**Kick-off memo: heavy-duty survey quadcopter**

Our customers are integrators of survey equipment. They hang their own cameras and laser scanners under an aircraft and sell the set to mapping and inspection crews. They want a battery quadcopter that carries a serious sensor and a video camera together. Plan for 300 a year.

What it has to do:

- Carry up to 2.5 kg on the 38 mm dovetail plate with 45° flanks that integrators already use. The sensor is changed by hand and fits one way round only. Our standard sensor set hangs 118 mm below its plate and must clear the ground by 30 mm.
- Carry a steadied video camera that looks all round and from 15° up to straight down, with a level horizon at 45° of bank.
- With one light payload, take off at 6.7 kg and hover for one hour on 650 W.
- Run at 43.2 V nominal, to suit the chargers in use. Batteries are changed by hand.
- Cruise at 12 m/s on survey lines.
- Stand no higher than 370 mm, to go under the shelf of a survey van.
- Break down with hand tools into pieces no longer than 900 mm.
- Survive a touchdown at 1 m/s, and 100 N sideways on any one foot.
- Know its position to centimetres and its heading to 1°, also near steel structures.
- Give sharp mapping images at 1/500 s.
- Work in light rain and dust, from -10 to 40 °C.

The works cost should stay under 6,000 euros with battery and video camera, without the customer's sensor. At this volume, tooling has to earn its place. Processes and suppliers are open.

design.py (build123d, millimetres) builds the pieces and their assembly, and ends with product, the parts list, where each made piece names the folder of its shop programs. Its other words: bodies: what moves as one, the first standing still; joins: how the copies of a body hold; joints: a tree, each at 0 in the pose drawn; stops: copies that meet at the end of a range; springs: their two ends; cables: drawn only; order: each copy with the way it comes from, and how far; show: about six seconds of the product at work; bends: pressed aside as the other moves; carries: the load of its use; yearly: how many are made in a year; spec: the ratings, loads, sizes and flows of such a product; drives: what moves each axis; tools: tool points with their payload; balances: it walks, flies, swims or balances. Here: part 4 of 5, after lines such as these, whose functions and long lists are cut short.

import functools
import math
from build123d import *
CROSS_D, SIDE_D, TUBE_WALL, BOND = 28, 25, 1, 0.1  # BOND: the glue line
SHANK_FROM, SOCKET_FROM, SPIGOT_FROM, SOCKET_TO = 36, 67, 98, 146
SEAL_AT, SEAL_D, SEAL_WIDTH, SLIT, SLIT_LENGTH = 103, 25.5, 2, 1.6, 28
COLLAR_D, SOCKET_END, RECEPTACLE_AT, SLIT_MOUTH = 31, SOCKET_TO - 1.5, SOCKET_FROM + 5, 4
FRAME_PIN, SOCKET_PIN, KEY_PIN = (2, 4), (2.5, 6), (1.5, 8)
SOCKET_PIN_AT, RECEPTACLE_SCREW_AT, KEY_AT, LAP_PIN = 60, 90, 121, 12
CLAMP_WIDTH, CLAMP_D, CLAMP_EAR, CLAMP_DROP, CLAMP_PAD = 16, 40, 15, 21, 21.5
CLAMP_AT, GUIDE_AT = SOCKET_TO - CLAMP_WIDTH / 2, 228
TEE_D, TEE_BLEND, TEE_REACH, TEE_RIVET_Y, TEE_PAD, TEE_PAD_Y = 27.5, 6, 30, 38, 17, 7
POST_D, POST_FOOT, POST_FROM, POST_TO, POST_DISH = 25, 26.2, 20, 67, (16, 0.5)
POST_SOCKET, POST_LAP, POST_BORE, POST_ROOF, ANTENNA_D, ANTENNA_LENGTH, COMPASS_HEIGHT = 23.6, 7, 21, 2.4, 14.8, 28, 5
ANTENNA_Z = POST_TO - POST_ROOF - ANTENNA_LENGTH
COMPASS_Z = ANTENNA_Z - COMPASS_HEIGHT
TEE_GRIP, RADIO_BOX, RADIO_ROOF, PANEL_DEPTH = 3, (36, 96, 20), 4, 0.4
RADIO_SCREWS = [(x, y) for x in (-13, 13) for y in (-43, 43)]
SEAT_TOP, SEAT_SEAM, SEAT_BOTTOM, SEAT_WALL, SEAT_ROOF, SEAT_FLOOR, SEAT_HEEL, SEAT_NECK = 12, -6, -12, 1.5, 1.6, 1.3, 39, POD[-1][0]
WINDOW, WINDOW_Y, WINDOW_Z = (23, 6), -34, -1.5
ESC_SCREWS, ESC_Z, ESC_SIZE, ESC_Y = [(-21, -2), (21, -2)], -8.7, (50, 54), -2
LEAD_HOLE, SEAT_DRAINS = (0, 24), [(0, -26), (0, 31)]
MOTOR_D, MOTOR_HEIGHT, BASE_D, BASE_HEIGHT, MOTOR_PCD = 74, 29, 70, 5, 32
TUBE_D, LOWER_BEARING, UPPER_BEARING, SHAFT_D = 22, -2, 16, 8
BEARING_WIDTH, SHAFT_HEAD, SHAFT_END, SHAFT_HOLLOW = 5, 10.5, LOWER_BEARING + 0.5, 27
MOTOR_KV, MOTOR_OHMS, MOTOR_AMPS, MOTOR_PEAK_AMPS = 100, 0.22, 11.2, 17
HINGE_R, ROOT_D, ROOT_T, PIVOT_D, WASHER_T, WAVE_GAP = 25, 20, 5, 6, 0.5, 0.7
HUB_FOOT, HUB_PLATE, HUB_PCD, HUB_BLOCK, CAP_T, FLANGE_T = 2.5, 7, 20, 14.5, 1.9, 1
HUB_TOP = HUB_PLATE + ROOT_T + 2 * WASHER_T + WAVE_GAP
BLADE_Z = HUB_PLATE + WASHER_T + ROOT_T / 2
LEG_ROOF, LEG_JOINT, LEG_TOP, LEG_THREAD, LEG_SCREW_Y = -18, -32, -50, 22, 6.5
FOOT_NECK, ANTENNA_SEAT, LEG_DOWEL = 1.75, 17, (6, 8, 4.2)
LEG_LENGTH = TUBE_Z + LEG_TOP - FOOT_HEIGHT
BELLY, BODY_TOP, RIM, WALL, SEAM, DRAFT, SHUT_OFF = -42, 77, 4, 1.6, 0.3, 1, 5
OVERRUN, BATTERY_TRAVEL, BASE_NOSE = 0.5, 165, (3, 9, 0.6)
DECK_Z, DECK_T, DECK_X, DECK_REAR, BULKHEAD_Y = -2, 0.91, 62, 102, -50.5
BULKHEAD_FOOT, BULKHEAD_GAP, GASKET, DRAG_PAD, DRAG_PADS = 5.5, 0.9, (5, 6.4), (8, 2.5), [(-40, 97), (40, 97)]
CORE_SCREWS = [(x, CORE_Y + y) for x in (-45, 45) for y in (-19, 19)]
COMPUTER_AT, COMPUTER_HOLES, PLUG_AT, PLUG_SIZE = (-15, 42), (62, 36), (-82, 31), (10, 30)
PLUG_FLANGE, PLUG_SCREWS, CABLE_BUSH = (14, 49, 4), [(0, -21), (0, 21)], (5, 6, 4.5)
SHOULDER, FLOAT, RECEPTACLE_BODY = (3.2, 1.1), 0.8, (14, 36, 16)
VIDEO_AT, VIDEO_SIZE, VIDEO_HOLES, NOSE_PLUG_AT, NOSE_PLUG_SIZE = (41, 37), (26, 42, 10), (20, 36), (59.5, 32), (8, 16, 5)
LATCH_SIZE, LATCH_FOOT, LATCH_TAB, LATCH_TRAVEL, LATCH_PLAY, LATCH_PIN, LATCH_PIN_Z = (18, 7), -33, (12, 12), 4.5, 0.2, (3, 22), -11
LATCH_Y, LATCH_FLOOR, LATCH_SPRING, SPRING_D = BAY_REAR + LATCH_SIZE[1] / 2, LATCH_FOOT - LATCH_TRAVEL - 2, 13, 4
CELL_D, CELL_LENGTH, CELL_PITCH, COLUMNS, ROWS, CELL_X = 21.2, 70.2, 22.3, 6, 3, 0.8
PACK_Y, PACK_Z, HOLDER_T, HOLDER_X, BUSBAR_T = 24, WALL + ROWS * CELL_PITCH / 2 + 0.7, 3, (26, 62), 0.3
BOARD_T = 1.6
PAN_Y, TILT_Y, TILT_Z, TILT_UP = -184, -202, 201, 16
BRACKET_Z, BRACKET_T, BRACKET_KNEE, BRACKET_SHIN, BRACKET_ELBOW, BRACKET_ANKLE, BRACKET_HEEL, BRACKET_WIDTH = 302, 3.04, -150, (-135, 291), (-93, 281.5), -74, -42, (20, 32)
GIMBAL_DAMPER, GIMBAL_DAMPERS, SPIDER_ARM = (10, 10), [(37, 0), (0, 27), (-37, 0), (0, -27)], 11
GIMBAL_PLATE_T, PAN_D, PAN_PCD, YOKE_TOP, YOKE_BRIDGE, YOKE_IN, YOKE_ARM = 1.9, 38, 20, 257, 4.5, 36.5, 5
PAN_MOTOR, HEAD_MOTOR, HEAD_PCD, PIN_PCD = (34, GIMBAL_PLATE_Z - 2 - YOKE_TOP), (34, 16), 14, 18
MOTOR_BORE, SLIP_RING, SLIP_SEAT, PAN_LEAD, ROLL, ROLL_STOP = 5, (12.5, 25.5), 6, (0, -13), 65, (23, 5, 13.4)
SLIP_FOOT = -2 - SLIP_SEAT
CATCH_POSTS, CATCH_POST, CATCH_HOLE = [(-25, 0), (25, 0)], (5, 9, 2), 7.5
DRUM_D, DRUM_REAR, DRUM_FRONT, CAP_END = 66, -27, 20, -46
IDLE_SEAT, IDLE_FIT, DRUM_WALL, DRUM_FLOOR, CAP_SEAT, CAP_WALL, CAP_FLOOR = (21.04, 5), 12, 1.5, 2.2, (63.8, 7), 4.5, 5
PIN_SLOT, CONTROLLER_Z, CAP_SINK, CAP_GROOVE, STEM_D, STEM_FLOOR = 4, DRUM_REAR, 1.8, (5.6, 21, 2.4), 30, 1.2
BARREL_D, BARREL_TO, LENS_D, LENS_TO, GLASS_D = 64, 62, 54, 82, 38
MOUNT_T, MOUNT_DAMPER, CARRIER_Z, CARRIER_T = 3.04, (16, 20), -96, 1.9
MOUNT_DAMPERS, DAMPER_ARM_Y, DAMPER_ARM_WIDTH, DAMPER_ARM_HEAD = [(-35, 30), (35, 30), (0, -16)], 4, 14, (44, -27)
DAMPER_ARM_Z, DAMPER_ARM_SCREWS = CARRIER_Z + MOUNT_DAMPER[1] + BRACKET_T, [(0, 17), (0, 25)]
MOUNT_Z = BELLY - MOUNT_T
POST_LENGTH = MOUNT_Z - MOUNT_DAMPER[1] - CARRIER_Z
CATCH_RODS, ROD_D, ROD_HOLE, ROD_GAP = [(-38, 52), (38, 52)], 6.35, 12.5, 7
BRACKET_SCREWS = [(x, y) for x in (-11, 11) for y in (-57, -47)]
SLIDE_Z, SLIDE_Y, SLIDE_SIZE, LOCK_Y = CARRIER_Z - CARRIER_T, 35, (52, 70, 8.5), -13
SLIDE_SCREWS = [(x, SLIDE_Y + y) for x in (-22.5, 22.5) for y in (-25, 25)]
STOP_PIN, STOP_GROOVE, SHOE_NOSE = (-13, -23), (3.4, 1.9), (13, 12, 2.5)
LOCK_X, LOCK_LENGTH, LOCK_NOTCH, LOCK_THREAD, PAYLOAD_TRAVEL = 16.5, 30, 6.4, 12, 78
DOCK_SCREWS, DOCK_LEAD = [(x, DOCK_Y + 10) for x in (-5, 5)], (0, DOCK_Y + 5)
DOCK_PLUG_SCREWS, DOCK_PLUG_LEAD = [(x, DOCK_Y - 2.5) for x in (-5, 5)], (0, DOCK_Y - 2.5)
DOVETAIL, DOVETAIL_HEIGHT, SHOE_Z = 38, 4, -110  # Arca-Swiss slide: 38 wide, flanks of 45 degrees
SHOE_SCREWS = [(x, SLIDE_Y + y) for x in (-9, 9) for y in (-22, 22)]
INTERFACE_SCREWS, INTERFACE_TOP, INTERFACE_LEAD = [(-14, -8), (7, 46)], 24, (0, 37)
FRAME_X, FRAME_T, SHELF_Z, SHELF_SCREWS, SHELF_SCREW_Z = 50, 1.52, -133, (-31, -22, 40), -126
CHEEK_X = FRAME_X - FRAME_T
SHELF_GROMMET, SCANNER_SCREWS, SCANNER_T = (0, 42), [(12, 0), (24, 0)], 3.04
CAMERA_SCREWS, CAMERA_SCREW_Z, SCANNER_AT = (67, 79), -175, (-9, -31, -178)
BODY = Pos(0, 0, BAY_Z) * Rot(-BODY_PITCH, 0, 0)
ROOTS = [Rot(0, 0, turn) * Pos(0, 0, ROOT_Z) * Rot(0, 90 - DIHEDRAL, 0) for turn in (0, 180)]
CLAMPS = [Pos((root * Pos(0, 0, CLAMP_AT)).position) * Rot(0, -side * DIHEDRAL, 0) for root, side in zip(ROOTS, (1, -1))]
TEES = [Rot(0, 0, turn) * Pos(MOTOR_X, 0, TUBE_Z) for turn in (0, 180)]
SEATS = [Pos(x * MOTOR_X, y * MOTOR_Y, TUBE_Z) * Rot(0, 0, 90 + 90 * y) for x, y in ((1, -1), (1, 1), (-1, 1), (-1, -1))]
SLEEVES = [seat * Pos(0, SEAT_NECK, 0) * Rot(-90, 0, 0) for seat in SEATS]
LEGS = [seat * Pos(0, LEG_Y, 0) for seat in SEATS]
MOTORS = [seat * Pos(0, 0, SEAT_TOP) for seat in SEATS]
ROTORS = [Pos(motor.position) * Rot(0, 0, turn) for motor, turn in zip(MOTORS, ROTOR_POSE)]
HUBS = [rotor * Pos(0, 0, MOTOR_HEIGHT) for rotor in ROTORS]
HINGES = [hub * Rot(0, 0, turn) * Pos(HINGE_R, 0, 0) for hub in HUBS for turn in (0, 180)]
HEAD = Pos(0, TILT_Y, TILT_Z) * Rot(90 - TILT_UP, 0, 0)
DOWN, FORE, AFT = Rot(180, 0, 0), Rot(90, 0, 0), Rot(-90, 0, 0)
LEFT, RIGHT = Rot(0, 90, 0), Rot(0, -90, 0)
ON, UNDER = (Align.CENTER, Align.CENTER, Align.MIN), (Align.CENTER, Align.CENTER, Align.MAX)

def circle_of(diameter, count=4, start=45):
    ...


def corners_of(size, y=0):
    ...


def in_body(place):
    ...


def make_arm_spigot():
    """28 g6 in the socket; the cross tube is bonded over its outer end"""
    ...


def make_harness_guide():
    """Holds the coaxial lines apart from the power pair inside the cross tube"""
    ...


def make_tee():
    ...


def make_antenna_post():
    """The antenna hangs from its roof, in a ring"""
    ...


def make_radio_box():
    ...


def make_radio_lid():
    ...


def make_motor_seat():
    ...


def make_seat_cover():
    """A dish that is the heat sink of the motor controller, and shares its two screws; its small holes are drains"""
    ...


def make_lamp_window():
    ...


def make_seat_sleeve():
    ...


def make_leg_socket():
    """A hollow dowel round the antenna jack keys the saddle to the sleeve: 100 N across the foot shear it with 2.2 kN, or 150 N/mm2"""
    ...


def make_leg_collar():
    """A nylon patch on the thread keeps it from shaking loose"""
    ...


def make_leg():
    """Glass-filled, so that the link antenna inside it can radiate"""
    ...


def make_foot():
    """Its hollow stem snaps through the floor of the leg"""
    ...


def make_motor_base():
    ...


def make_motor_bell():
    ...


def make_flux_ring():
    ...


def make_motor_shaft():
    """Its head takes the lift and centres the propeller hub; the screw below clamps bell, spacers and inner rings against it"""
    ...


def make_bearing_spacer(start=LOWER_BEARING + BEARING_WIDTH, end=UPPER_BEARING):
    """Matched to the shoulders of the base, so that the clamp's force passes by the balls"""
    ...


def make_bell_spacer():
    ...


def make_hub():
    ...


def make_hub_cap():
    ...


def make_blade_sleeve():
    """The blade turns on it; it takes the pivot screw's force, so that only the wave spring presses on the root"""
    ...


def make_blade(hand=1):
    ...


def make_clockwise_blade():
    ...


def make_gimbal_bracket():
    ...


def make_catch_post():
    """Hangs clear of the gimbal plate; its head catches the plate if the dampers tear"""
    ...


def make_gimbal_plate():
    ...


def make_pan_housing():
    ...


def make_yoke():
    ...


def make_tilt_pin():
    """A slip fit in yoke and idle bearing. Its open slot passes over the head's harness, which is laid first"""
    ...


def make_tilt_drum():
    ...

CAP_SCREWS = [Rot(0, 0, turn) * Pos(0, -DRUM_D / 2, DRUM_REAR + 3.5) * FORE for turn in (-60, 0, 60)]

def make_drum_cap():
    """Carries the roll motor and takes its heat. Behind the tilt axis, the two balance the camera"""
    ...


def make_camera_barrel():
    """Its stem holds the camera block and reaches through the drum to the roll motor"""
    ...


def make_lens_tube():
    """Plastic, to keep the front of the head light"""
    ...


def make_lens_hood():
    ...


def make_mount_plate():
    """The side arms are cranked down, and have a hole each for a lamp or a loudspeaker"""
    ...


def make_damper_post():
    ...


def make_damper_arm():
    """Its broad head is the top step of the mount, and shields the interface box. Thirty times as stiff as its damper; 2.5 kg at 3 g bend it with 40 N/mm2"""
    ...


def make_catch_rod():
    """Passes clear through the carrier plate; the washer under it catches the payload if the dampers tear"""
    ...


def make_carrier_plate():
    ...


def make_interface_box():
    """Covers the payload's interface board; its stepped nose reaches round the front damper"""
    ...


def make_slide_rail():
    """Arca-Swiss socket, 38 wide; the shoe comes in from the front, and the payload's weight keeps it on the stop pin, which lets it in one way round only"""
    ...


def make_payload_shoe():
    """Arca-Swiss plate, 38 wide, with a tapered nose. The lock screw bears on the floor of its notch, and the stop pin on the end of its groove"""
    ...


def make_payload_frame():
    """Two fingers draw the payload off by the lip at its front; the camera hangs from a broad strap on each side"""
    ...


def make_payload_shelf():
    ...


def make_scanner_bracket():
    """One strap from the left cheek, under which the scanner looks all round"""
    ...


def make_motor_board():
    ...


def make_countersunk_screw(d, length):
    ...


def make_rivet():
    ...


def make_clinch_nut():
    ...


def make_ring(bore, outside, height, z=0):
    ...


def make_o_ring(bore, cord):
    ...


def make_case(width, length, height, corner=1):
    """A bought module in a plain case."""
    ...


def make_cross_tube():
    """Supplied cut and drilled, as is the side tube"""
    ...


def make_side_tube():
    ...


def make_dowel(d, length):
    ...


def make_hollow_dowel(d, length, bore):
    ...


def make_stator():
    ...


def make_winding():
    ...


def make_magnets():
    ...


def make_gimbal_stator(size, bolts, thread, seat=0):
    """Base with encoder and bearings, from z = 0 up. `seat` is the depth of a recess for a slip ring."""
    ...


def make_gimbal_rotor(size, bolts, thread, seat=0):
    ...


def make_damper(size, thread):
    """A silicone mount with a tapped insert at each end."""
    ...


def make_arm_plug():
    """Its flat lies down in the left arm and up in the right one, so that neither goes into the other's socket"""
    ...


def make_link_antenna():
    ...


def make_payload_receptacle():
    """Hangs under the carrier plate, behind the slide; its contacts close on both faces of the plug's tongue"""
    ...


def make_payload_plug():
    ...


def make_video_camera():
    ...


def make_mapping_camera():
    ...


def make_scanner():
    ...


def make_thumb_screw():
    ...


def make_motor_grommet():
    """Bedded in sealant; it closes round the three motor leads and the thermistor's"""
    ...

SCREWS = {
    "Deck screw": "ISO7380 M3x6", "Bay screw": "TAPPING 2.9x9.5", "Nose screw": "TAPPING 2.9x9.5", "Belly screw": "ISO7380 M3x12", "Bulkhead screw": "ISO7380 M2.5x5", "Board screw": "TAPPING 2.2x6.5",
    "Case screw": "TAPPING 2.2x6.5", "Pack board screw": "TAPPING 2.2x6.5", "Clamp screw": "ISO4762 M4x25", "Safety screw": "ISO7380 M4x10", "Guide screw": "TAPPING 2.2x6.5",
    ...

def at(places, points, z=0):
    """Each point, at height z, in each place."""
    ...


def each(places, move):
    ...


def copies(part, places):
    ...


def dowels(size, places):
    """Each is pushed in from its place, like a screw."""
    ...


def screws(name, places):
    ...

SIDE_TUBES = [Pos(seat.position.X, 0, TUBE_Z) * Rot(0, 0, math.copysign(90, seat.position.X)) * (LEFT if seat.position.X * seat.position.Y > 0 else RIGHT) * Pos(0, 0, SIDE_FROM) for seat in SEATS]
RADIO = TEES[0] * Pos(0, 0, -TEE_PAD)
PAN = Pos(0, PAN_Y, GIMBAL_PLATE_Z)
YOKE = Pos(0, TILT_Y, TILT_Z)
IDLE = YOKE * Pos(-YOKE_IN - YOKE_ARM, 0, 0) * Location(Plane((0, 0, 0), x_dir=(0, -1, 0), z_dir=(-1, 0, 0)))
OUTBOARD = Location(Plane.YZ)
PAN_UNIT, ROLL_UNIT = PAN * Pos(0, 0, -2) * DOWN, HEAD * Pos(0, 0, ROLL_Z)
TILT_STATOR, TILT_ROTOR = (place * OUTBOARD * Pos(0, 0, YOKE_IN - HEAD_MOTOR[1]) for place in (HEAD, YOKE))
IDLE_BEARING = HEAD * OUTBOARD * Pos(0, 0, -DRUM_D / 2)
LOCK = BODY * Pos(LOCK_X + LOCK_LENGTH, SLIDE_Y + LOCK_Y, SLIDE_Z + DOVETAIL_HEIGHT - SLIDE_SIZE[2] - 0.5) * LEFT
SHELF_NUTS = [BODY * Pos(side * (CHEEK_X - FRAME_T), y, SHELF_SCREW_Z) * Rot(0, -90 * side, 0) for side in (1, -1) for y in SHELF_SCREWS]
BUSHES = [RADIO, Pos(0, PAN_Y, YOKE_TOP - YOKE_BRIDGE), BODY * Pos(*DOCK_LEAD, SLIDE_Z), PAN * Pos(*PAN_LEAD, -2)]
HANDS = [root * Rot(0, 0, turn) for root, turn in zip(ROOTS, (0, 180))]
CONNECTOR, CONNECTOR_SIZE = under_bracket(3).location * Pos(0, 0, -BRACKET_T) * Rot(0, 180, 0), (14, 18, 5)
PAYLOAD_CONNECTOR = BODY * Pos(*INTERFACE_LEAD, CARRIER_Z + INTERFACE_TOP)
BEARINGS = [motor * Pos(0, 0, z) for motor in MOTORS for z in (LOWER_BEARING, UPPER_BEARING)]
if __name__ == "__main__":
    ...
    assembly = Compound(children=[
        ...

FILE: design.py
        *screws("Clamp screw", each(CLAMPS, Pos(0, -CLAMP_EAR, -CLAMP_DROP) * FORE)),  # Clamp screw
        *screws("Safety screw", each(CLAMPS, Pos(0, 0, CLAMP_PAD))),  # Safety screw
        *copies(make_arm_spigot(), ROOTS),  # Arm spigot
        *copies(make_o_ring(25, 1.5), each(ROOTS, Pos(0, 0, SEAL_AT + SEAL_WIDTH / 2))),  # Spigot seal
        *copies(make_arm_plug(), HANDS),  # Arm plug
        *dowels(KEY_PIN, each(ROOTS, Pos(COLLAR_D / 2, 0, KEY_AT) * LEFT)),  # Arm key
        *copies(make_cross_tube(), each(ROOTS, Pos(0, 0, SOCKET_TO))),  # Cross tube
        *copies(make_harness_guide(), each(ROOTS, Pos(0, 0, GUIDE_AT))),  # Harness guide
        *screws("Guide screw", each(ROOTS, Pos(0, -CROSS_D / 2, GUIDE_AT) * FORE)),  # Guide screw
        *copies(make_tee(), TEES),  # Tee
        *copies(make_rivet(), each(at(TEES, [(SIDE_D / 2, -TEE_RIVET_Y), (SIDE_D / 2, TEE_RIVET_Y)]), LEFT)),  # Tee rivet
        *copies(make_antenna_post(), each(TEES, Pos(0, 0, POST_FROM))),  # Antenna post
        *copies(make_ring(2, ANTENNA_D, ANTENNA_LENGTH), each(TEES, Pos(0, 0, ANTENNA_Z))),  # Satellite antenna
        TEES[1] * make_ring(3, ANTENNA_D, COMPASS_HEIGHT, COMPASS_Z),  # Compass-1
        RADIO * make_radio_box(),  # Radio box-1
        RADIO * Pos(0, 0, -RADIO_BOX[2]) * make_radio_lid(),  # Radio lid-1
        RADIO * Pos(0, 0, -RADIO_BOX[2]) * make_case(26, 62, 8),  # Data radio-1
        *screws("Radio box screw", each(at(RADIO, [(0, -TEE_PAD_Y), (0, TEE_PAD_Y)], -RADIO_ROOF), DOWN)),  # Radio box screw
        *screws("Radio lid screw", each(at(RADIO, RADIO_SCREWS, -RADIO_BOX[2] - DECK_T), DOWN)),  # Radio lid screw
        *copies(make_side_tube(), SIDE_TUBES),  # Side tube
        *copies(make_seat_sleeve(), SLEEVES),  # Seat sleeve
        *copies(make_motor_seat(), SEATS[::3]),  # Front motor seat
        *copies(make_motor_seat(), SEATS[1:3]),  # Rear motor seat
        *copies(make_motor_grommet(), at(SEATS, [LEAD_HOLE], SEAT_TOP - SEAT_ROOF)),  # Motor grommet
        *copies(make_lamp_window(), each(SEATS, Pos(0, WINDOW_Y, WINDOW_Z) * FORE)),  # Lamp window
        *copies(make_motor_board(), each(SEATS, Pos(0, ESC_Y, ESC_Z))),  # Motor board
        *copies(make_case(34, 36, ESC_Z - SEAT_BOTTOM - SEAT_FLOOR), each(SEATS, Pos(0, ESC_Y, SEAT_BOTTOM + SEAT_FLOOR))),  # Thermal pad
        *copies(make_seat_cover(), SEATS),  # Seat cover
        *screws("Cover screw", each(at(SEATS, ESC_SCREWS, SEAT_BOTTOM), DOWN)),  # Cover screw
        *copies(make_motor_base(), MOTORS),  # Motor base
        *screws("Motor screw", each(at(MOTORS, circle_of(MOTOR_PCD), -SEAT_ROOF), DOWN)),  # Motor screw
        *copies(make_stator(), MOTORS),  # Stator
        *copies(make_winding(), MOTORS),  # Winding
        *copies(make_ring(11, 16, BEARING_WIDTH), BEARINGS),  # Motor bearing outer
        *copies(make_ring(SHAFT_D, 10.6, BEARING_WIDTH), BEARINGS),  # Motor bearing inner
        *copies(make_motor_shaft(), ROTORS),  # Motor shaft
        *copies(make_bearing_spacer(), ROTORS),  # Bearing spacer
        *copies(make_bell_spacer(), ROTORS),  # Bell spacer
        *copies(make_motor_bell(), ROTORS),  # Motor bell
        *copies(make_flux_ring(), ROTORS),  # Flux ring
        *copies(make_magnets(), ROTORS),  # Magnet ring
        *copies(make_ring(5.3, 10, 1), each(ROTORS, Pos(0, 0, LOWER_BEARING - 1))),  # Shaft washer
        *screws("Shaft screw", each(ROTORS, Pos(0, 0, LOWER_BEARING - 1) * DOWN)),  # Shaft screw
        *copies(make_hub(), HUBS),  # Hub
        *copies(make_hub_cap(), each(HUBS, Pos(0, 0, HUB_TOP))),  # Hub cap
        *screws("Hub screw", at(HUBS, circle_of(HUB_PCD), HUB_TOP + CAP_T)),  # Hub screw
        *copies(make_blade_sleeve(), HINGES),  # Blade sleeve
        *copies(make_ring(PIVOT_D + 0.1, 15, WASHER_T), [hinge * Pos(0, 0, z) for hinge in HINGES for z in (HUB_PLATE, BLADE_Z + ROOT_T / 2)]),  # Blade washer
        *copies(make_ring(6.4, 12, WAVE_GAP), each(HINGES, Pos(0, 0, HUB_TOP - WAVE_GAP))),  # Wave spring
        *screws("Pivot screw", each(HINGES, Pos(0, 0, HUB_TOP + CAP_T + FLANGE_T))),  # Pivot screw
        *copies(make_clockwise_blade(), each(HINGES[0:2] + HINGES[4:6], Pos(0, 0, BLADE_Z))),  # Clockwise blade
        *copies(make_blade(), each(HINGES[2:4] + HINGES[6:8], Pos(0, 0, BLADE_Z))),  # Blade
        *copies(make_leg_socket(), LEGS),  # Leg socket
        *copies(make_hollow_dowel(*LEG_DOWEL), each(LEGS, Pos(0, 0, LEG_ROOF))),  # Leg dowel
        *screws("Leg screw", each(at(LEGS, [(0, -LEG_SCREW_Y), (0, LEG_SCREW_Y)], LEG_ROOF), DOWN)),  # Leg screw
        *copies(make_ring(2.5, 3.96, 16), each(LEGS, Pos(0, 0, LEG_JOINT + 6.2))),  # Antenna jack
        *copies(make_leg_collar(), LEGS),  # Leg collar
        *copies(make_link_antenna(), LEGS),  # Link antenna
        *copies(make_leg(), each(LEGS, Pos(0, 0, LEG_TOP))),  # Leg
        *copies(make_foot(), each(LEGS, Pos(0, 0, LEG_TOP - LEG_LENGTH))),  # Foot
        BODY * Pos(0, 0, MOUNT_Z) * make_mount_plate(),  # Mount plate-1
        *screws("Belly screw", each(at(BODY, CORE_SCREWS, MOUNT_Z), DOWN)),  # Belly screw
        Pos(0, 0, 0) * make_gimbal_bracket(),  # Gimbal bracket-1
        *screws("Bracket screw", at(BODY, BRACKET_SCREWS, BELLY + BRACKET_T)),  # Bracket screw
        *copies(make_damper(GIMBAL_DAMPER, 3), at(PAN, GIMBAL_DAMPERS, GIMBAL_PLATE_T)),  # Gimbal damper
        *screws("Gimbal plate screw", each(at(PAN, GIMBAL_DAMPERS), DOWN)),  # Gimbal plate screw
        *screws("Damper screw", at(Pos(0, PAN_Y), GIMBAL_DAMPERS, BRACKET_Z + BRACKET_T)),  # Damper screw
        *copies(make_catch_post(), at(Pos(0, PAN_Y), CATCH_POSTS, BRACKET_Z)),  # Catch post
        *screws("Catch screw", at(Pos(0, PAN_Y), CATCH_POSTS, BRACKET_Z + BRACKET_T) + each(at(BODY, CATCH_RODS, SLIDE_Z - ROD_GAP - 1), DOWN)),  # Catch screw
        CONNECTOR * make_case(*CONNECTOR_SIZE),  # Gimbal connector-1
        PAN * make_gimbal_plate(),  # Gimbal plate-1
        PAN * make_ring(MOTOR_BORE, *SLIP_RING, SLIP_FOOT),  # Slip ring stator-1
        PAN * make_ring(3, MOTOR_BORE - BOND, SLIP_RING[1] + 8, SLIP_FOOT - 8),  # Slip ring rotor-1
        PAN * make_pan_housing(),  # Pan housing-1
        PAN_UNIT * make_gimbal_stator(PAN_MOTOR, PAN_PCD, 2.5, SLIP_SEAT),  # Pan stator-1
        PAN_UNIT * make_gimbal_rotor(PAN_MOTOR, PAN_PCD, 2.5, SLIP_SEAT),  # Pan rotor-1
        *screws("Pan screw", at(PAN, circle_of(PAN_PCD), GIMBAL_PLATE_T)),  # Pan screw
        YOKE * make_yoke(),  # Yoke-1
        *copies(make_ring(*CABLE_BUSH), BUSHES),  # Cable bush
        *screws("Yoke screw", each(at(Pos(0, PAN_Y), circle_of(PAN_PCD), YOKE_TOP - YOKE_BRIDGE), DOWN)),  # Yoke screw
        *screws("Tilt screw", at(YOKE * OUTBOARD, circle_of(HEAD_PCD), YOKE_IN + YOKE_ARM - 2)),  # Tilt screw
        IDLE * make_tilt_pin(),  # Tilt pin-1
        YOKE * OUTBOARD * Pos(0, 0, YOKE_IN + YOKE_ARM) * DOWN * make_dowel(MOTOR_BORE, 8),  # Tilt dowel-1
        *screws("Pin screw", at(IDLE, circle_of(PIN_PCD, 3, 90), 1.5)),  # Pin screw
        IDLE_BEARING * make_ring(12, 14.9, 5),  # Tilt bearing inner-1
        IDLE_BEARING * make_ring(15.4, 21, 5),  # Tilt bearing outer-1
        TILT_STATOR * make_gimbal_stator(HEAD_MOTOR, HEAD_PCD, 2),  # Tilt stator-1
        TILT_ROTOR * make_gimbal_rotor(HEAD_MOTOR, HEAD_PCD, 2),  # Tilt rotor-1
        HEAD * make_tilt_drum(),  # Tilt drum-1
        *screws("Drum screw", each(at(TILT_STATOR, circle_of(HEAD_PCD), -DRUM_FLOOR), DOWN)),  # Drum screw
        *screws("Roll screw", each(at(ROLL_UNIT, circle_of(HEAD_PCD), CAP_SINK - CAP_FLOOR), DOWN)),  # Roll screw
        HEAD * make_drum_cap(),  # Drum cap-1
        HEAD * make_ring(HEAD_MOTOR[0] + 2, DRUM_D - 2 * (CAP_WALL + BOND), 2.4, CONTROLLER_Z - 2.4),  # Gimbal controller-1
        *screws("Cap screw", [HEAD * turn for turn in CAP_SCREWS]),  # Cap screw
        ROLL_UNIT * make_gimbal_stator(HEAD_MOTOR, HEAD_PCD, 2),  # Roll stator-1
        ROLL_UNIT * make_gimbal_rotor(HEAD_MOTOR, HEAD_PCD, 2),  # Roll rotor-1
        HEAD * make_camera_barrel(),  # Camera barrel-1
        *screws("Barrel screw", at(ROLL_UNIT, circle_of(HEAD_PCD), HEAD_MOTOR[1] + STEM_FLOOR)),  # Barrel screw
        HEAD * make_lens_tube(),  # Lens tube-1
        HEAD * make_video_camera(),  # Video camera-1
        HEAD * Pos(0, 0, LENS_TO - 2) * Cylinder(GLASS_D / 2, 1.5, align=ON),  # Lens glass-1
        HEAD * make_lens_hood(),  # Lens hood-1
        *copies(make_damper(MOUNT_DAMPER, 4), at(BODY, MOUNT_DAMPERS[:2], CARRIER_Z + POST_LENGTH) + at(BODY, MOUNT_DAMPERS[2:], CARRIER_Z)),  # Mount damper
        *copies(make_countersunk_screw(4, 10), at(BODY, MOUNT_DAMPERS[:2], BELLY - 0.02)),  # Mount screw
        BODY * make_damper_arm(),  # Damper arm-1
        *copies(make_ring(3.2, 7, WASHER_T), at(BODY, DAMPER_ARM_SCREWS, MOUNT_Z - BRACKET_T - WASHER_T)),  # Damper arm washer
        *screws("Damper arm screw", each(at(BODY, DAMPER_ARM_SCREWS, MOUNT_Z - BRACKET_T - WASHER_T), DOWN)),  # Damper arm screw
        *copies(make_catch_rod(), at(BODY, CATCH_RODS, MOUNT_Z)),  # Catch rod
        *copies(make_countersunk_screw(3, 8), at(BODY, CATCH_RODS, BELLY - 0.02)),  # Rod screw
        *copies(make_ring(3.2, 16, 1), at(BODY, CATCH_RODS, SLIDE_Z - ROD_GAP - 1)),  # Catch washer
        *copies(make_damper_post(), at(BODY, MOUNT_DAMPERS[:2], CARRIER_Z)),  # Damper post
        BODY * Pos(0, 0, SLIDE_Z) * make_carrier_plate(),  # Carrier plate-1
        *screws("Post screw", each(at(BODY, MOUNT_DAMPERS[:2], SLIDE_Z), DOWN)),  # Post screw
        *screws("Front damper screw", at(BODY, MOUNT_DAMPERS[2:], DAMPER_ARM_Z) + each(at(BODY, MOUNT_DAMPERS[2:], SLIDE_Z), DOWN)),  # Front damper screw
        PAYLOAD_CONNECTOR * make_case(*CONNECTOR_SIZE),  # Payload connector-1
        BODY * Pos(0, 0, CARRIER_Z) * make_interface_box(),  # Interface box-1
        BODY * Pos(0, 19, CARRIER_Z) * make_case(32, 42, 8),  # Payload interface-1
        *screws("Interface screw", each(at(BODY, INTERFACE_SCREWS, SLIDE_Z), DOWN)),  # Interface screw
        BODY * Pos(0, SLIDE_Y, SLIDE_Z) * make_slide_rail(),  # Slide rail-1
        *screws("Rail screw", at(BODY, SLIDE_SCREWS, CARRIER_Z)),  # Rail screw
        BODY * Pos(STOP_PIN[0], SLIDE_Y + STOP_PIN[1], SLIDE_Z) * DOWN * make_dowel(3, 6),  # Stop pin-1
        LOCK * make_thumb_screw(),  # Lock screw-1
        BODY * make_payload_receptacle(),  # Payload receptacle-1
        *screws("Dock screw", at(BODY, DOCK_SCREWS, CARRIER_Z)),  # Dock screw
        BODY * make_payload_plug(),  # Payload plug-1
        *screws("Plug screw", each(at(BODY, DOCK_PLUG_SCREWS, SHOE_Z - FRAME_T), DOWN)),  # Plug screw
        BODY * Pos(0, SLIDE_Y, SHOE_Z) * make_payload_shoe(),  # Payload shoe-1
        BODY * make_payload_frame(),  # Payload frame-1
        BODY * make_payload_shelf(),  # Payload shelf-1
        *copies(make_clinch_nut(), SHELF_NUTS),  # Shelf nut
        BODY * Pos(0, 4, SHELF_Z + FRAME_T) * make_case(84, 62, 13, 3),  # Recorder-1
        BODY * make_mapping_camera(),  # Mapping camera-1
        BODY * make_scanner_bracket(),  # Scanner bracket-1
        BODY * Pos(SCANNER_AT) * make_scanner(),  # Scanner-1
        *screws("Payload screw", each(at(BODY, SHOE_SCREWS, SHOE_Z - FRAME_T), DOWN) + at(BODY * Pos(SCANNER_AT), SCANNER_SCREWS, SCANNER_T)
                + [BODY * Pos(side * FRAME_X, y, CAMERA_SCREW_Z) * Rot(0, 90 * side, 0) for side in (1, -1) for y in CAMERA_SCREWS]),  # Payload screw
        *screws("Hanger screw", [BODY * Pos(FRAME_X + SCANNER_T, y, SHELF_SCREW_Z) * LEFT for y in SHELF_SCREWS[:2]]),  # Hanger screw
        *screws("Shelf screw", [BODY * Pos(FRAME_X, SHELF_SCREWS[2], SHELF_SCREW_Z) * LEFT] + [BODY * Pos(-FRAME_X, y, SHELF_SCREW_Z) * RIGHT for y in SHELF_SCREWS]),  # Shelf screw
    ])

# ---------------------------------------------------------------- product

ALLOY, STRONG_ALLOY, EXTRUDED, SHEET, CAST = "aluminium 6061-T6", "aluminium 7075-T6", "aluminium 6063-T6", "aluminium 5052-H32", "aluminium A356"
NYLON, FILLED, BLEND, STAINLESS = "PA12", "PA6-GF30", "PC-ABS V0", "stainless steel 303"

DARK, SLATE, GREY, PALE, RED, BRIGHT = "#2b2d31 anodised", "#3a3d42 anodised", "#55595f anodised", "#7d828a anodised", "#8e1226 anodised", "aluminium"
PAINTED, RED_PAINT, MATT, BLACK = "#2b2d31 paint", "#8e1226 paint", "#2b2d31 plastic", "#1c1d20 plastic"


def made(material, finish, **more):
    return {"material": material, "finish": finish, **more}


def bought(sold_as, finish=None, grams=None, **more):
    return {"bought": sold_as, **({"finish": finish, "grams": grams} if finish else {}), **more}


def tapped(points, d, start, end, male=False, pitch=None):
    return [{"male": male, "d": d, "pitch": pitch or {2: 0.4, 2.5: 0.45, 3: 0.5, 4: 0.7}[d], "from": [x, y, start], "to": [x, y, end]} for x, y in points]


def gimbal_motor(name, sold_as, size, bolts, d, grams):
    return {f"{name} stator": bought(sold_as, DARK, grams * 0.6, threads=tapped(circle_of(bolts), d, 0, 4.5)),
            f"{name} rotor": bought(sold_as, DARK, grams * 0.4, threads=tapped(circle_of(bolts), d, size[1], size[1] - 4.2))}


def n(name, *numbers):
    return [f"{name}-{k}" for k in numbers or (1,)]


def set_of(name, k, count):
    """The k-th set of `count` copies."""
    return n(name, *range((k - 1) * count + 1, k * count + 1))


def ones(*names, k=1):
    return [f"{name}-{k}" for name in names]


def point(place, *xyz):
    return [round(v, 3) for v in (place * Pos(*xyz or (0, 0, 0))).position]


def way(place, *xyz):
    return [round(v, 6) for v in ((place * Pos(*xyz or (0, 0, 1))).position - place.position).normalized()]


def put(names, direction=None, travel=40, **more):
    return {"put": [names] if isinstance(names, str) else names, **({"from": list(direction), "travel": travel} if direction else {}), **more}


def group(name, *steps):
    return {"group": name, "steps": list(steps)}


def cable(d, finish, *stretches):
    """Each stretch is a body, a place and the corners of the way in that place; the cable rounds them at a little over three diameters."""
    owners, corners = zip(*((body, Vector(point(place, *p))) for body, place, *points in stretches for p in points))
    legs = [b - a for a, b in zip(corners, corners[1:])]
    room = [leg.length * (0.96 if k in (0, len(legs) - 1) else 0.48) for k, leg in enumerate(legs)]
    through = [(owners[0], corners[0], legs[0])]
    for k, (body, corner, before, after) in enumerate(zip(owners[1:], corners[1:], legs, legs[1:])):
        reach = min(max(3.3 * d * math.tan(math.radians(before.get_angle(after) / 2)), d), *room[k:k + 2])
        through += [(body, corner - before.normalized() * reach, before), (body, corner + after.normalized() * reach, after)]
    through += [(owners[-1], corners[-1], legs[-1])]
    return {"d": d, "finish": finish, "through": [[body, [round(v, 2) for v in at], [round(v, 3) for v in heading.normalized()]] for body, at, heading in through]}


def pair(d, *stretches, apart=(1, 0, 0), data=0, sleeved=False):
    """Plus and minus side by side; `data` is the diameter of a signal cord between them. Outside the shells they run in black sleeving."""
    cores = [(d, PLUS, 1), (d, MINUS, -1), *[(data, SIGNAL, 0)] * bool(data)]
    return [cable(size, SLEEVED if sleeved else finish, *((body, Pos(Vector(apart) * side * (d + data) / 2) * place, *points) for body, place, *points in stretches)) for size, finish, side in cores]


def on_board(board, places, height):
    """Gives the point in the body's frame where a lead ends on one of a board's terminals or sockets."""
    return lambda title, aside=0: point(in_body(board), places[title][0] + aside, places[title][1], BOARD_T + height)


FOUR, UP, BELOW = (1, 2, 3, 4), (0, 0, 1), (0, 0, -1)
TOP, BOTTOM, FORWARD, BACK = way(BODY), way(BODY, 0, 0, -1), way(BODY, 0, -1, 0), way(BODY, 0, 1, 0)
PORT, STARBOARD, LOOK, BEHIND = (1, 0, 0), (-1, 0, 0), way(HEAD), way(HEAD, 0, 0, -1)
CORNERS = dict(zip(FOUR, ("front left", "rear left", "rear right", "front right")))
SIDES, COVER_OF = {1: "left", 2: "right"}, {1: "Slot cover-1", 2: "Right slot cover-1"}
SEAT_OF = dict(zip(FOUR, ("Front motor seat-1", "Rear motor seat-1", "Rear motor seat-2", "Front motor seat-2")))
BLADE_OF = dict(zip(range(1, 9), n("Clockwise blade", 1, 2) + n("Blade", 1, 2) + n("Clockwise blade", 3, 4) + n("Blade", 3, 4)))
ARM_OF = {k: (k + 1) // 2 for k in FOUR}

WOUND_STATOR = f"wound outrunner stator 6610 with thermistor, 24 slots, {MOTOR_KV} rpm/V, {MOTOR_OHMS} ohm, 44 V {MOTOR_AMPS} A"
SLIP_UNIT = "capsule slip ring 12.5 mm, 18 ways of 2 A"
HEAD_UNIT = "gimbal motor 2805 in a can of 34 x 16, with encoder and hollow shaft, 12 V"
RECEPTACLE_THREADS = [{"male": False, "d": 3, "pitch": 0.5, "from": [side * CROSS_D / 2, 0, RECEPTACLE_SCREW_AT], "to": [side * (CROSS_D / 2 - 4.8), 0, RECEPTACLE_SCREW_AT]} for side in (1, -1)]
CAMERA_THREADS = [{"male": False, "d": 3, "pitch": 0.5, "from": [side * CHEEK_X, y, CAMERA_SCREW_Z], "to": [side * (CHEEK_X - 6), y, CAMERA_SCREW_Z]} for side in (1, -1) for y in CAMERA_SCREWS]

pieces = {
    # body
    "Belly tub": made(FILLED, MATT),
    "Nose shell": made(FILLED, MATT),
    "Slot cover": made(NYLON, MATT),
    "Right slot cover": made(NYLON, MATT),
    "Radar cover": made(BLEND, "#3a3d42 plastic"),
    "Battery rail": made(EXTRUDED, DARK),
    "Core": made(ALLOY, BRIGHT),
    "Deck": made(SHEET, DARK),
    "Bulkhead knee": made(ALLOY, DARK),
    "Brow mesh": made("fabric", "#08080a fabric"),
    "Gill mesh": made("fabric", "#08080a fabric"),
    "Heat sink": made(EXTRUDED, BRIGHT),
    "Latch": made(ALLOY, DARK),
    "Latch spring": made("stainless steel 304", "stainless steel"),
    "Power board": made("FR4", "green"),
    "Flight board": made("FR4", "green"),
    "Latch pin": bought("ISO2338 %gx%g" % LATCH_PIN),
    "Deck film": made("PET", "#08080a plastic", flexible=True),
    "Lead clip": made(NYLON, BLACK),
    # The gasket pushes the battery back onto the latch with about 15 N, and the pads brake it with about 10 N, where the slope of the rails gives 6
    "Bay gasket": bought("self-adhesive urethane foam strip %g x %g, very soft, 10 kPa" % GASKET, "black rubber", 2, material="foam"),
    "Window trim": bought("rubber edge trim, U section for 1.75 mm, cut to length", "black rubber", 0.6, material="rubber"),
    "Notch trim": bought("rubber edge trim, U section for 0.9 mm, cut to length", "black rubber", 1.1, material="rubber"),
    "Shoulder screw": bought("low-head shoulder screw M2.5, shoulder %g x %g" % SHOULDER, "stainless steel", 0.6, threads=tapped([(0, 0)], 2.5, -SHOULDER[1], -SHOULDER[1] - 4, True)),
    "Nose connector": bought("latching in-line connector, 4 ways, plug and socket", BLACK, 0.8),
    "Drag pad": bought("self-adhesive domed rubber bumper 8 x 2.5", "black rubber", 0.1, material="rubber"),
    "Battery receptacle": bought("blade connector 80 A with signal pins on a latching header, floating receptacle", BLACK, 12, threads=tapped(PLUG_SCREWS, 2.5, 0, 6)),
    "Satellite receiver": bought("dual-antenna RTK receiver module 20 Hz, 5 V 2 W", "tin", 16),
    "Video radio": bought("video link module 1.4 GHz in a metal case, 12 V 5 W", "tin", 20, threads=tapped(corners_of(VIDEO_HOLES), 2.5, 0, 5)),
    "Range sensor": bought("time-of-flight range sensor, 5 V 0.4 W", BLACK, 5),
    "Radar": bought("millimetre-wave radar module 80 m, 12 V 2 W", "#d8d8d0 plastic", 30),
    "Pilot camera": bought("pilot camera 1/2.3 inch with lamp, 5 V 1 W", BRIGHT, 18),
    "Service port": bought("sealed USB type C panel socket", "#111113 plastic", 3),
    "Vision computer": bought("vision computer module, 12 V 8 W", "tin", 35, threads=tapped(corners_of(COMPUTER_HOLES), 2.5, 0, 5)),
    "Fan": bought("fan 30 x 30 x 7, 5 V 0.6 W", BLACK, 6),
    "Grommet": bought("rubber grommet for a 10 mm hole", "black rubber", 1, material="rubber"),
    # battery
    "Battery case": made(BLEND, MATT),
    "Battery base": made(BLEND, MATT),
    "Cell holder": made(BLEND, BLACK),
    "Busbar": made("copper", "copper"),
    "End busbar": made("copper", "copper"),
    "Separator": made("PC", BLACK),
    "Case liner": made("PET", "#08080a plastic", flexible=True),
    "Flank mesh": made("fabric", "#08080a fabric"),
    "Battery board": made("FR4", "green"),
    "Cell insulator": bought("self-adhesive fish-paper ring for 21700 cells", "#3f5a4a paint", 0.06, material="paper"),
    "Cell": bought("lithium-ion cell 21700, 3.6 V 5 Ah 25 A", "#3f6f8f plastic", 68, material="steel"),
    "Battery plug": bought("blade connector 80 A with signal pins, plug", BLACK, 11, threads=tapped(PLUG_SCREWS, 2.5, -WALL, -WALL - PLUG_FLANGE[2])),
    "Fuse": bought("strip fuse 80 A 58 V with solder tabs", BLACK, 4),
    "Thermistor": bought("NTC thermistor 10 k with leads", BLACK, 0.1),
    "Battery keypad": bought("membrane keypad with one button and four charge lamps", BLACK, 2),
    # arms
    "Arm socket": made(ALLOY, BRIGHT),
    "Arm spigot": made(STRONG_ALLOY, GREY),
    "Root clamp": made(ALLOY, RED),
    "Harness guide": made(NYLON, BLACK),
    "Tee": made(FILLED, MATT),
    "Antenna post": made(BLEND, MATT),
    "Radio box": made(NYLON, PAINTED),
    "Radio lid": made(SHEET, DARK),
    "Seat sleeve": made(ALLOY, RED),
    "Front motor seat": made(CAST, RED_PAINT, folder="motor_seat"),
    "Rear motor seat": made(CAST, PAINTED, folder="motor_seat"),
    "Seat cover": made(CAST, RED_PAINT),
    "Lamp window": made("acrylic", "#e8e4dc plastic"),
    "Motor board": made("FR4", "green"),
    "Cross tube": bought("roll-wrapped carbon fibre tube 28 x 26", PAINTED, 24, material="carbon fibre"),
    "Side tube": bought("roll-wrapped carbon fibre tube 25 x 23", PAINTED, 29.5, material="carbon fibre"),
    "Tee rivet": bought(f"RIVET 3x{TEE_GRIP}"),  # a blind rivet, set from outside
    "Socket pin": bought("ISO2338 %gx%g" % SOCKET_PIN),
    "Frame pin": bought("ISO2338 %gx%g" % FRAME_PIN),
    "Arm key": bought("ISO2338 %gx%g" % KEY_PIN),
    "Motor grommet": bought("sealing grommet with four ways for a 10 mm hole", "black rubber", 0.5, material="rubber"),
    "Spigot seal": bought("ORING 25x1.5"),
    "Arm plug": bought("keyed blind-mate connector, 2 x 40 A, 8 signal, 3 coaxial, plug", BLACK, 9),
    "Arm receptacle": bought("keyed blind-mate connector, 2 x 40 A, 8 signal, 3 coaxial, receptacle", BLACK, 10, threads=RECEPTACLE_THREADS),
    "Satellite antenna": bought("quadrifilar GNSS antenna, 3.3 V", "copper", 7),
    "Compass": bought("compass module with two three-axis magnetometers and CAN, 5 V 0.2 W", "green", 2),
    "Data radio": bought("frequency-hopping data radio module 840 MHz, 5 V 3 W", "tin", 20),
    "Thermal pad": bought("thermal gap pad 2.5 mm", "#8fa3b8 rubber", 6, material="silicone"),
    "Cable bush": bought("nylon cable bush 6 x 5 x 4.5", BLACK, 0.05, material="PA6"),
    # motors and propellers
    "Motor base": made(ALLOY, GREY),
    "Motor bell": made(ALLOY, DARK),
    "Flux ring": made("mild steel S235", "#3a3d42 paint"),
    "Motor shaft": made(STAINLESS, "stainless steel"),
    "Bearing spacer": made(ALLOY, BRIGHT),
    "Bell spacer": made(ALLOY, BRIGHT),
    "Hub": made(STRONG_ALLOY, GREY),
    "Hub cap": made(STRONG_ALLOY, DARK),
    "Blade sleeve": made(STAINLESS, "stainless steel"),
    "Blade": made(FILLED, "#303236 plastic"),
    "Clockwise blade": made(FILLED, "#303236 plastic"),
    "Stator": bought(WOUND_STATOR, "#5d6b3a paint", 78, material="steel"),
    "Winding": bought(WOUND_STATOR, "copper", 39, material="copper"),
    "Magnet ring": bought("neodymium magnet ring, 28 poles", "nickel", 27.5),
    "Motor bearing outer": bought("BEARING 688"),
    "Motor bearing inner": bought("BEARING 688"),
    "Shaft washer": bought("ISO7089 M5"),
    "Wave spring": bought("wave spring 6.4 x 12 x 0.15, 1.1 free, 80 N/mm, 17-7PH", "stainless steel", 0.1),
    "Blade washer": bought("PTFE washer 6.1 x 15 x 0.5", "white plastic", 0.2, material="PTFE"),
    # legs
    "Leg socket": made(ALLOY, DARK, threads=tapped([(0, 0)], LEG_THREAD, LEG_JOINT, LEG_JOINT + 9, pitch=1)),
    "Leg collar": made(ALLOY, SLATE, threads=tapped([(0, 0)], LEG_THREAD, LEG_JOINT + 2, LEG_JOINT + 8, True, 1)),
    "Leg": made(FILLED, MATT),
    "Foot": made("TPU", "black rubber"),
    "Link antenna": bought("sleeve dipole with blind-mate coaxial plug", BLACK, 6),
    "Leg dowel": bought("hollow dowel, 6 m6 x 8 with a bore of 4.2, hardened", "stainless steel", 0.9, material="stainless steel"),
    "Antenna jack": bought("blind-mate coaxial jack", "gold", 0.4),
    # gimbal
    "Gimbal bracket": made(SHEET, PALE),
    "Gimbal plate": made(ALLOY, DARK),
    "Catch post": made(ALLOY, DARK),
    "Pan housing": made(ALLOY, PALE),
    "Yoke": made(ALLOY, SLATE),
    "Tilt pin": made(ALLOY, DARK),
    "Tilt drum": made(CAST, PAINTED),
    "Drum cap": made(ALLOY, DARK),
    "Camera barrel": made(ALLOY, DARK),
    "Lens tube": made("ASA", "#17181a plastic"),
    "Lens hood": made(NYLON, "#4a4e54 paint", inside="#a9adb3 paint"),
    **gimbal_motor("Pan", "gimbal motor 2816 in a can of 34 x 31, with encoder, hollow shaft and a seat for a 12.5 mm slip ring, 12 V", PAN_MOTOR, PAN_PCD, 2.5, 66),
    **gimbal_motor("Tilt", HEAD_UNIT, HEAD_MOTOR, HEAD_PCD, 2, 36),
    **gimbal_motor("Roll", HEAD_UNIT, HEAD_MOTOR, HEAD_PCD, 2, 36),
    "Slip ring stator": bought(SLIP_UNIT, BLACK, 5),
    "Slip ring rotor": bought(SLIP_UNIT, BLACK, 1.5),
    "Gimbal connector": bought("latching in-line connector, 6 ways of 3 A, plug and socket", BLACK, 1.5),
    "Tilt dowel": bought(f"ISO2338 {MOTOR_BORE}x8"),
    "Tilt bearing outer": bought("BEARING 6801"),
    "Tilt bearing inner": bought("BEARING 6801"),
    "Gimbal controller": bought("ring-shaped three-axis gimbal controller with inertial sensor, 12 V 3 x 1.5 A", "green", 12),
    "Video camera": bought("zoom camera block 1080p, 12 V 3 W", "#101012 plastic", 40),
    "Lens glass": bought("coated window glass 38 x 1.5", "#30343c glass", 4, material="glass"),
    "Gimbal damper": bought("silicone vibration mount 10 x 10 for hanging loads to 12 N, M3 inserts", "#9a9ea4 rubber", 1.4, threads=tapped([(0, 0)], 3, 0, 4.2) + tapped([(0, 0)], 3, 10, 5.8)),
    # payload mount and mapping payload
    "Mount plate": made(SHEET, GREY),
    "Damper post": made(ALLOY, BRIGHT),
    "Damper arm": made(SHEET, PALE),
    "Catch rod": made(ALLOY, SLATE),
    "Carrier plate": made(ALLOY, GREY),
    "Interface box": made(NYLON, PAINTED),
    "Slide rail": made(ALLOY, GREY),
    "Payload shoe": made(ALLOY, DARK),
    "Payload frame": made(SHEET, GREY),
    "Payload shelf": made(SHEET, GREY),
    "Scanner bracket": made(SHEET, GREY),
    # The payload bounces at 16 Hz, where the rotors turn at 35 to 57; 2.5 kg sag by 3.3 and sway by 2 at the catch rods, which leave 7 and 3 free
    "Mount damper": bought("soft silicone vibration mount 16 x 20 for hanging loads to 30 N, 2.5 N/mm, 1 N/mm in shear, M4 inserts", "#3a3d42 rubber", 6, threads=tapped([(0, 0)], 4, 0, 8.4) + tapped([(0, 0)], 4, 20, 11.6)),
    "Mount screw": bought("ISO10642 M4x10"),
    "Damper arm washer": bought("ISO7089 M3"),
    "Payload connector": bought("latching panel connector, 2 x 3 A and 10 signal, plug and socket", BLACK, 1.5),
    "Shelf nut": bought("CLINCH M3"),
    "Rod screw": bought("ISO10642 M3x8"),
    "Catch washer": bought("wide washer 3.2 x 16 x 1", "stainless steel", 1.5, material="stainless steel"),
    "Stop pin": bought("ISO2338 3x6"),
    "Lock screw": bought("knurled thumb screw M4x30, blackened stainless, with a locking patch", "#1c1d20 paint", 7, threads=tapped([(0, 0)], 4, 0, -LOCK_LENGTH, True)),
    "Payload receptacle": bought("blind-mate connector, 2 x 3 A and 8 signal, receptacle", BLACK, 3, threads=tapped(DOCK_SCREWS, 2.5, SLIDE_Z, SLIDE_Z - 4)),
    "Payload plug": bought("blind-mate connector, 2 x 3 A and 8 signal, plug", BLACK, 1.5, threads=tapped(DOCK_PLUG_SCREWS, 2, SHOE_Z, SHOE_Z + 4.5)),
    "Payload interface": bought("payload interface module, 24 V 3 A with trigger and Ethernet", "green", 12),
    "Recorder": bought("position and image recorder, 24 V 3 W, with two 12 V outputs", "#101012 plastic", 45),
    "Mapping camera": bought("mapping camera 24 Mpx with 25 mm lens, 12 V 6 W", BLACK, 230, threads=CAMERA_THREADS),
    "Scanner": bought("laser range scanner, 12 V 4 W", BLACK, 90, threads=tapped(SCANNER_SCREWS, 3, 0, -6)),
    **{name: bought(size) for name, size in SCREWS.items()},
}
for name, piece in pieces.items():
    if "bought" not in piece:
        piece.setdefault("folder", name.lower().replace(" ", "_"))

bodies = {
    "frame": [],
    "latch": n("Latch"),
    "battery": ones("Battery base", "Battery case", "Case liner", "Separator", "Fuse", "Battery board", "Battery plug", "Battery keypad") + set_of("Cell", 1, 36) + set_of("Cell holder", 1, 4) + set_of("Busbar", 1, 10)
    + set_of("End busbar", 1, 4) + set_of("Case screw", 1, 8) + set_of("Pack board screw", 1, 4) + set_of("Cell insulator", 1, 36) + set_of("Thermistor", 1, 3) + n("Flank mesh", 1, 2) + n("Pack plug screw"),
    "yoke": ones("Pan rotor", "Yoke", "Tilt rotor", "Tilt pin", "Tilt dowel", "Tilt bearing inner", "Slip ring rotor") + n("Cable bush", 2) + set_of("Yoke screw", 1, 4) + set_of("Tilt screw", 1, 4) + set_of("Pin screw", 1, 3),
    "drum": ones("Tilt drum", "Tilt stator", "Tilt bearing outer", "Roll stator", "Drum cap", "Gimbal controller") + set_of("Drum screw", 1, 4) + set_of("Roll screw", 1, 4) + n("Cap screw", 1, 2, 3),
    "camera": ones("Roll rotor", "Camera barrel", "Lens tube", "Video camera", "Lens glass", "Lens hood") + set_of("Barrel screw", 1, 4),
    "lock screw": n("Lock screw"),
    "payload": ones("Payload shoe", "Payload frame", "Payload shelf", "Payload plug", "Recorder", "Mapping camera", "Scanner bracket", "Scanner") + n("Grommet", 2) + set_of("Shelf nut", 1, 6)
    + set_of("Payload screw", 1, 10) + set_of("Shelf screw", 1, 4) + n("Hanger screw", 1, 2) + n("Plug screw", 1, 2),
}
joins = [[f"{a}-1", f"{b}-1", how] for a, b, how in (
    ("Radar cover", "Nose shell", "glue"), ("Radar", "Radar cover", "glue"), ("Pilot camera", "Nose shell", "glue"), ("Service port", "Nose shell", "glue"), ("Satellite receiver", "Belly tub", "glue"),
    ("Range sensor", "Belly tub", "glue"), ("Heat sink", "Vision computer", "glue"), ("Fan", "Heat sink", "glue"), ("Latch pin", "Belly tub", "glue"), ("Stop pin", "Slide rail", "press"),
    ("Case liner", "Battery case", "glue"), ("Fuse", "Battery base", "glue"), ("Battery keypad", "Battery case", "glue"), ("Separator", "Busbar", "glue"), ("Data radio", "Radio lid", "glue"),
    ("Tilt bearing outer", "Tilt drum", "glue"), ("Tilt dowel", "Yoke", "press"), ("Tilt bearing inner", "Tilt pin", "glue"), ("Gimbal controller", "Drum cap", "glue"), ("Lens tube", "Camera barrel", "glue"), ("Video camera", "Lens tube", "glue"),
    ("Lens glass", "Lens tube", "glue"), ("Lens hood", "Camera barrel", "glue"), ("Payload interface", "Carrier plate", "glue"), ("Recorder", "Payload shelf", "glue"),
    ("Brow mesh", "Nose shell", "glue"), ("Slip ring stator", "Pan housing", "glue"), ("Slip ring rotor", "Pan rotor", "glue"), ("Gimbal connector", "Gimbal bracket", "glue"),
    ("Bay gasket", "Deck", "glue"), ("Deck film", "Deck", "glue"), ("Nose connector", "Deck", "glue"), ("Payload connector", "Interface box", "glue"))]
joins += [[f"{a}-{k}", f"{b}-1", "glue"] for a, b in (("Gill mesh", "Nose shell"), ("Flank mesh", "Battery case"), ("Drag pad", "Deck")) for k in (1, 2)]
for bank in (0, 1):
    for k in range(COLUMNS * ROWS):
        cell, column = f"Cell-{bank * COLUMNS * ROWS + k + 1}", k // ROWS
        outer = f"End busbar-{2 * bank + 1 + (column > 0)}" if column in (0, COLUMNS - 1) else f"Busbar-{7 + 2 * bank + (column - 1) // 2}"
        joins += [[cell, f"Busbar-{3 * bank + 1 + column // 2}", "weld"], [cell, outer, "weld"], [cell, cell.replace("Cell", "Cell insulator"), "glue"], *([cell, holder, "glue"] for holder in set_of("Cell holder", bank + 1, 2))]
joins += [[holder, "Battery base-1", "glue"] for holder in set_of("Cell holder", 1, 4)] + [[sensor, bar, "glue"] for sensor, bar in zip(set_of("Thermistor", 1, 3), ("End busbar-3", "Busbar-8", "Busbar-10"))]
joins += [[f"Cable bush-{k}", wall, "glue"] for k, wall in zip(FOUR, ones("Tee", "Yoke", "Carrier plate", "Gimbal plate"))]
joins += [[nut, "Payload shelf-1", "press"] for nut in set_of("Shelf nut", 1, 6)] + [["Compass-1", "Satellite antenna-2", "glue"]]

joints = [
    {"name": "latch", "type": "slide", "on": "frame", "moves": "latch", "at": point(BODY, 0, LATCH_Y, LATCH_PIN_Z), "axis": BOTTOM, "range": [0, LATCH_TRAVEL]},
    {"name": "battery", "type": "slide", "on": "frame", "moves": "battery", "at": point(BODY, 0, PACK_Y, 0), "axis": BACK, "range": [-OVERRUN, BATTERY_TRAVEL], "after": {"latch": LATCH_TRAVEL}, "comes_out": True,
     "holds_by": ["Latch-1", "Battery base-1"]},
    {"name": "lock screw", "type": "screw", "on": "frame", "moves": "lock screw", "at": point(LOCK), "axis": PORT, "pitch": 0.7, "range": [0, 5040], "comes_out": True},
    # In flight the lock screw holds the payload by the shoe's notch; unlocked, it is drawn off by hand, and falls back to the stop pin if let go
    {"name": "payload", "type": "slide", "on": "frame", "moves": "payload", "at": point(BODY, 0, SLIDE_Y, SHOE_Z), "axis": FORWARD, "range": [0, PAYLOAD_TRAVEL], "after": {"lock screw": 1440}, "comes_out": True,
     "holds_by": "hand"},
    # The slip ring lets pan turn without end, so its encoder needs no count of turns; the hood clears the bracket at every tilt and roll, and the harness runs on the bracket's far side
    {"name": "pan", "type": "hinge", "on": "frame", "moves": "yoke", "at": [0, PAN_Y, YOKE_TOP], "axis": UP, "range": [-270, 270]},
    {"name": "tilt", "type": "hinge", "on": "yoke", "moves": "drum", "at": point(HEAD), "axis": PORT, "range": [TILT_UP - 20, TILT_UP + 120]},
    {"name": "roll", "type": "hinge", "on": "drum", "moves": "camera", "at": point(ROLL_UNIT), "axis": LOOK, "range": [-ROLL, ROLL]},
]
stops = [{"joint": "latch", "at": 0, "between": ["Latch-1", "Latch pin-1"]}, {"joint": "latch", "at": LATCH_TRAVEL, "between": ["Latch-1", "Belly tub-1"]},
         {"joint": "battery", "at": -OVERRUN, "between": ones("Battery base", "Bulkhead knee")}, {"joint": "payload", "at": 0, "between": ones("Payload shoe", "Stop pin")},
         *({"joint": "roll", "at": end, "between": ones("Camera barrel", "Tilt drum")} for end in (-ROLL, ROLL))]
drives = [{"joint": name, "by": ones(f"{name.title()} stator", f"{name.title()} rotor"), "rated": rated, "peak": peak, "speed": 120, "brake": False}
          for name, rated, peak in (("pan", 0.08, 0.15), ("tilt", 0.05, 0.08), ("roll", 0.05, 0.08))]

for s, side in SIDES.items():
    arm, root = f"{side} arm", ROOTS[s - 1]
    bodies[arm] = ones("Arm spigot", "Spigot seal", "Arm plug", "Arm key", "Cross tube", "Harness guide", "Guide screw", "Tee", "Antenna post", "Satellite antenna", k=s) + set_of("Tee rivet", s, 2) + n("Frame pin", s, s + 2)
    bodies[f"{side} safety screw"] = n("Safety screw", s)
    joins += [[f"{a}-{s}", f"{b}-{s}", "glue"] for a, b in (("Arm plug", "Arm spigot"), ("Arm spigot", "Cross tube"), ("Cross tube", "Tee"), ("Satellite antenna", "Antenna post"), ("Antenna post", "Tee"))]
    joins += [[f"Arm socket-{s}", "Core-1", "glue"], [f"Root clamp-{s}", f"Arm socket-{s}", "clamp"], [f"Socket pin-{s}", "Core-1", "glue"], [f"Arm key-{s}", f"Arm spigot-{s}", "glue"]]
    joins += [[pin, piece, "glue"] for pin, piece in zip(n("Frame pin", s, s + 2), ones("Arm spigot", "Tee", k=s))] + [[COVER_OF[s], f"Arm socket-{s}", "glue"]]
    joints += [{"name": f"{side} safety screw", "type": "screw", "on": "frame", "moves": f"{side} safety screw", "at": point(CLAMPS[s - 1]), "axis": way(CLAMPS[s - 1]), "pitch": 0.7, "range": [0, 5400], "comes_out": True},
               {"name": arm, "type": "slide", "on": "frame", "moves": arm, "at": point(root, 0, 0, CLAMP_AT), "axis": way(root), "range": [0, 60], "comes_out": True,
                "after": {f"{side} safety screw": 5400}, "holds_by": [f"Arm socket-{s}", f"Arm spigot-{s}"]}]
    stops += [{"joint": arm, "at": 0, "between": ones("Arm spigot", "Arm socket", k=s)}]
bodies["left arm"] += ones("Radio box", "Radio lid", "Data radio", "Cable bush") + n("Radio box screw", 1, 2) + set_of("Radio lid screw", 1, 4)
bodies["right arm"] += n("Compass")
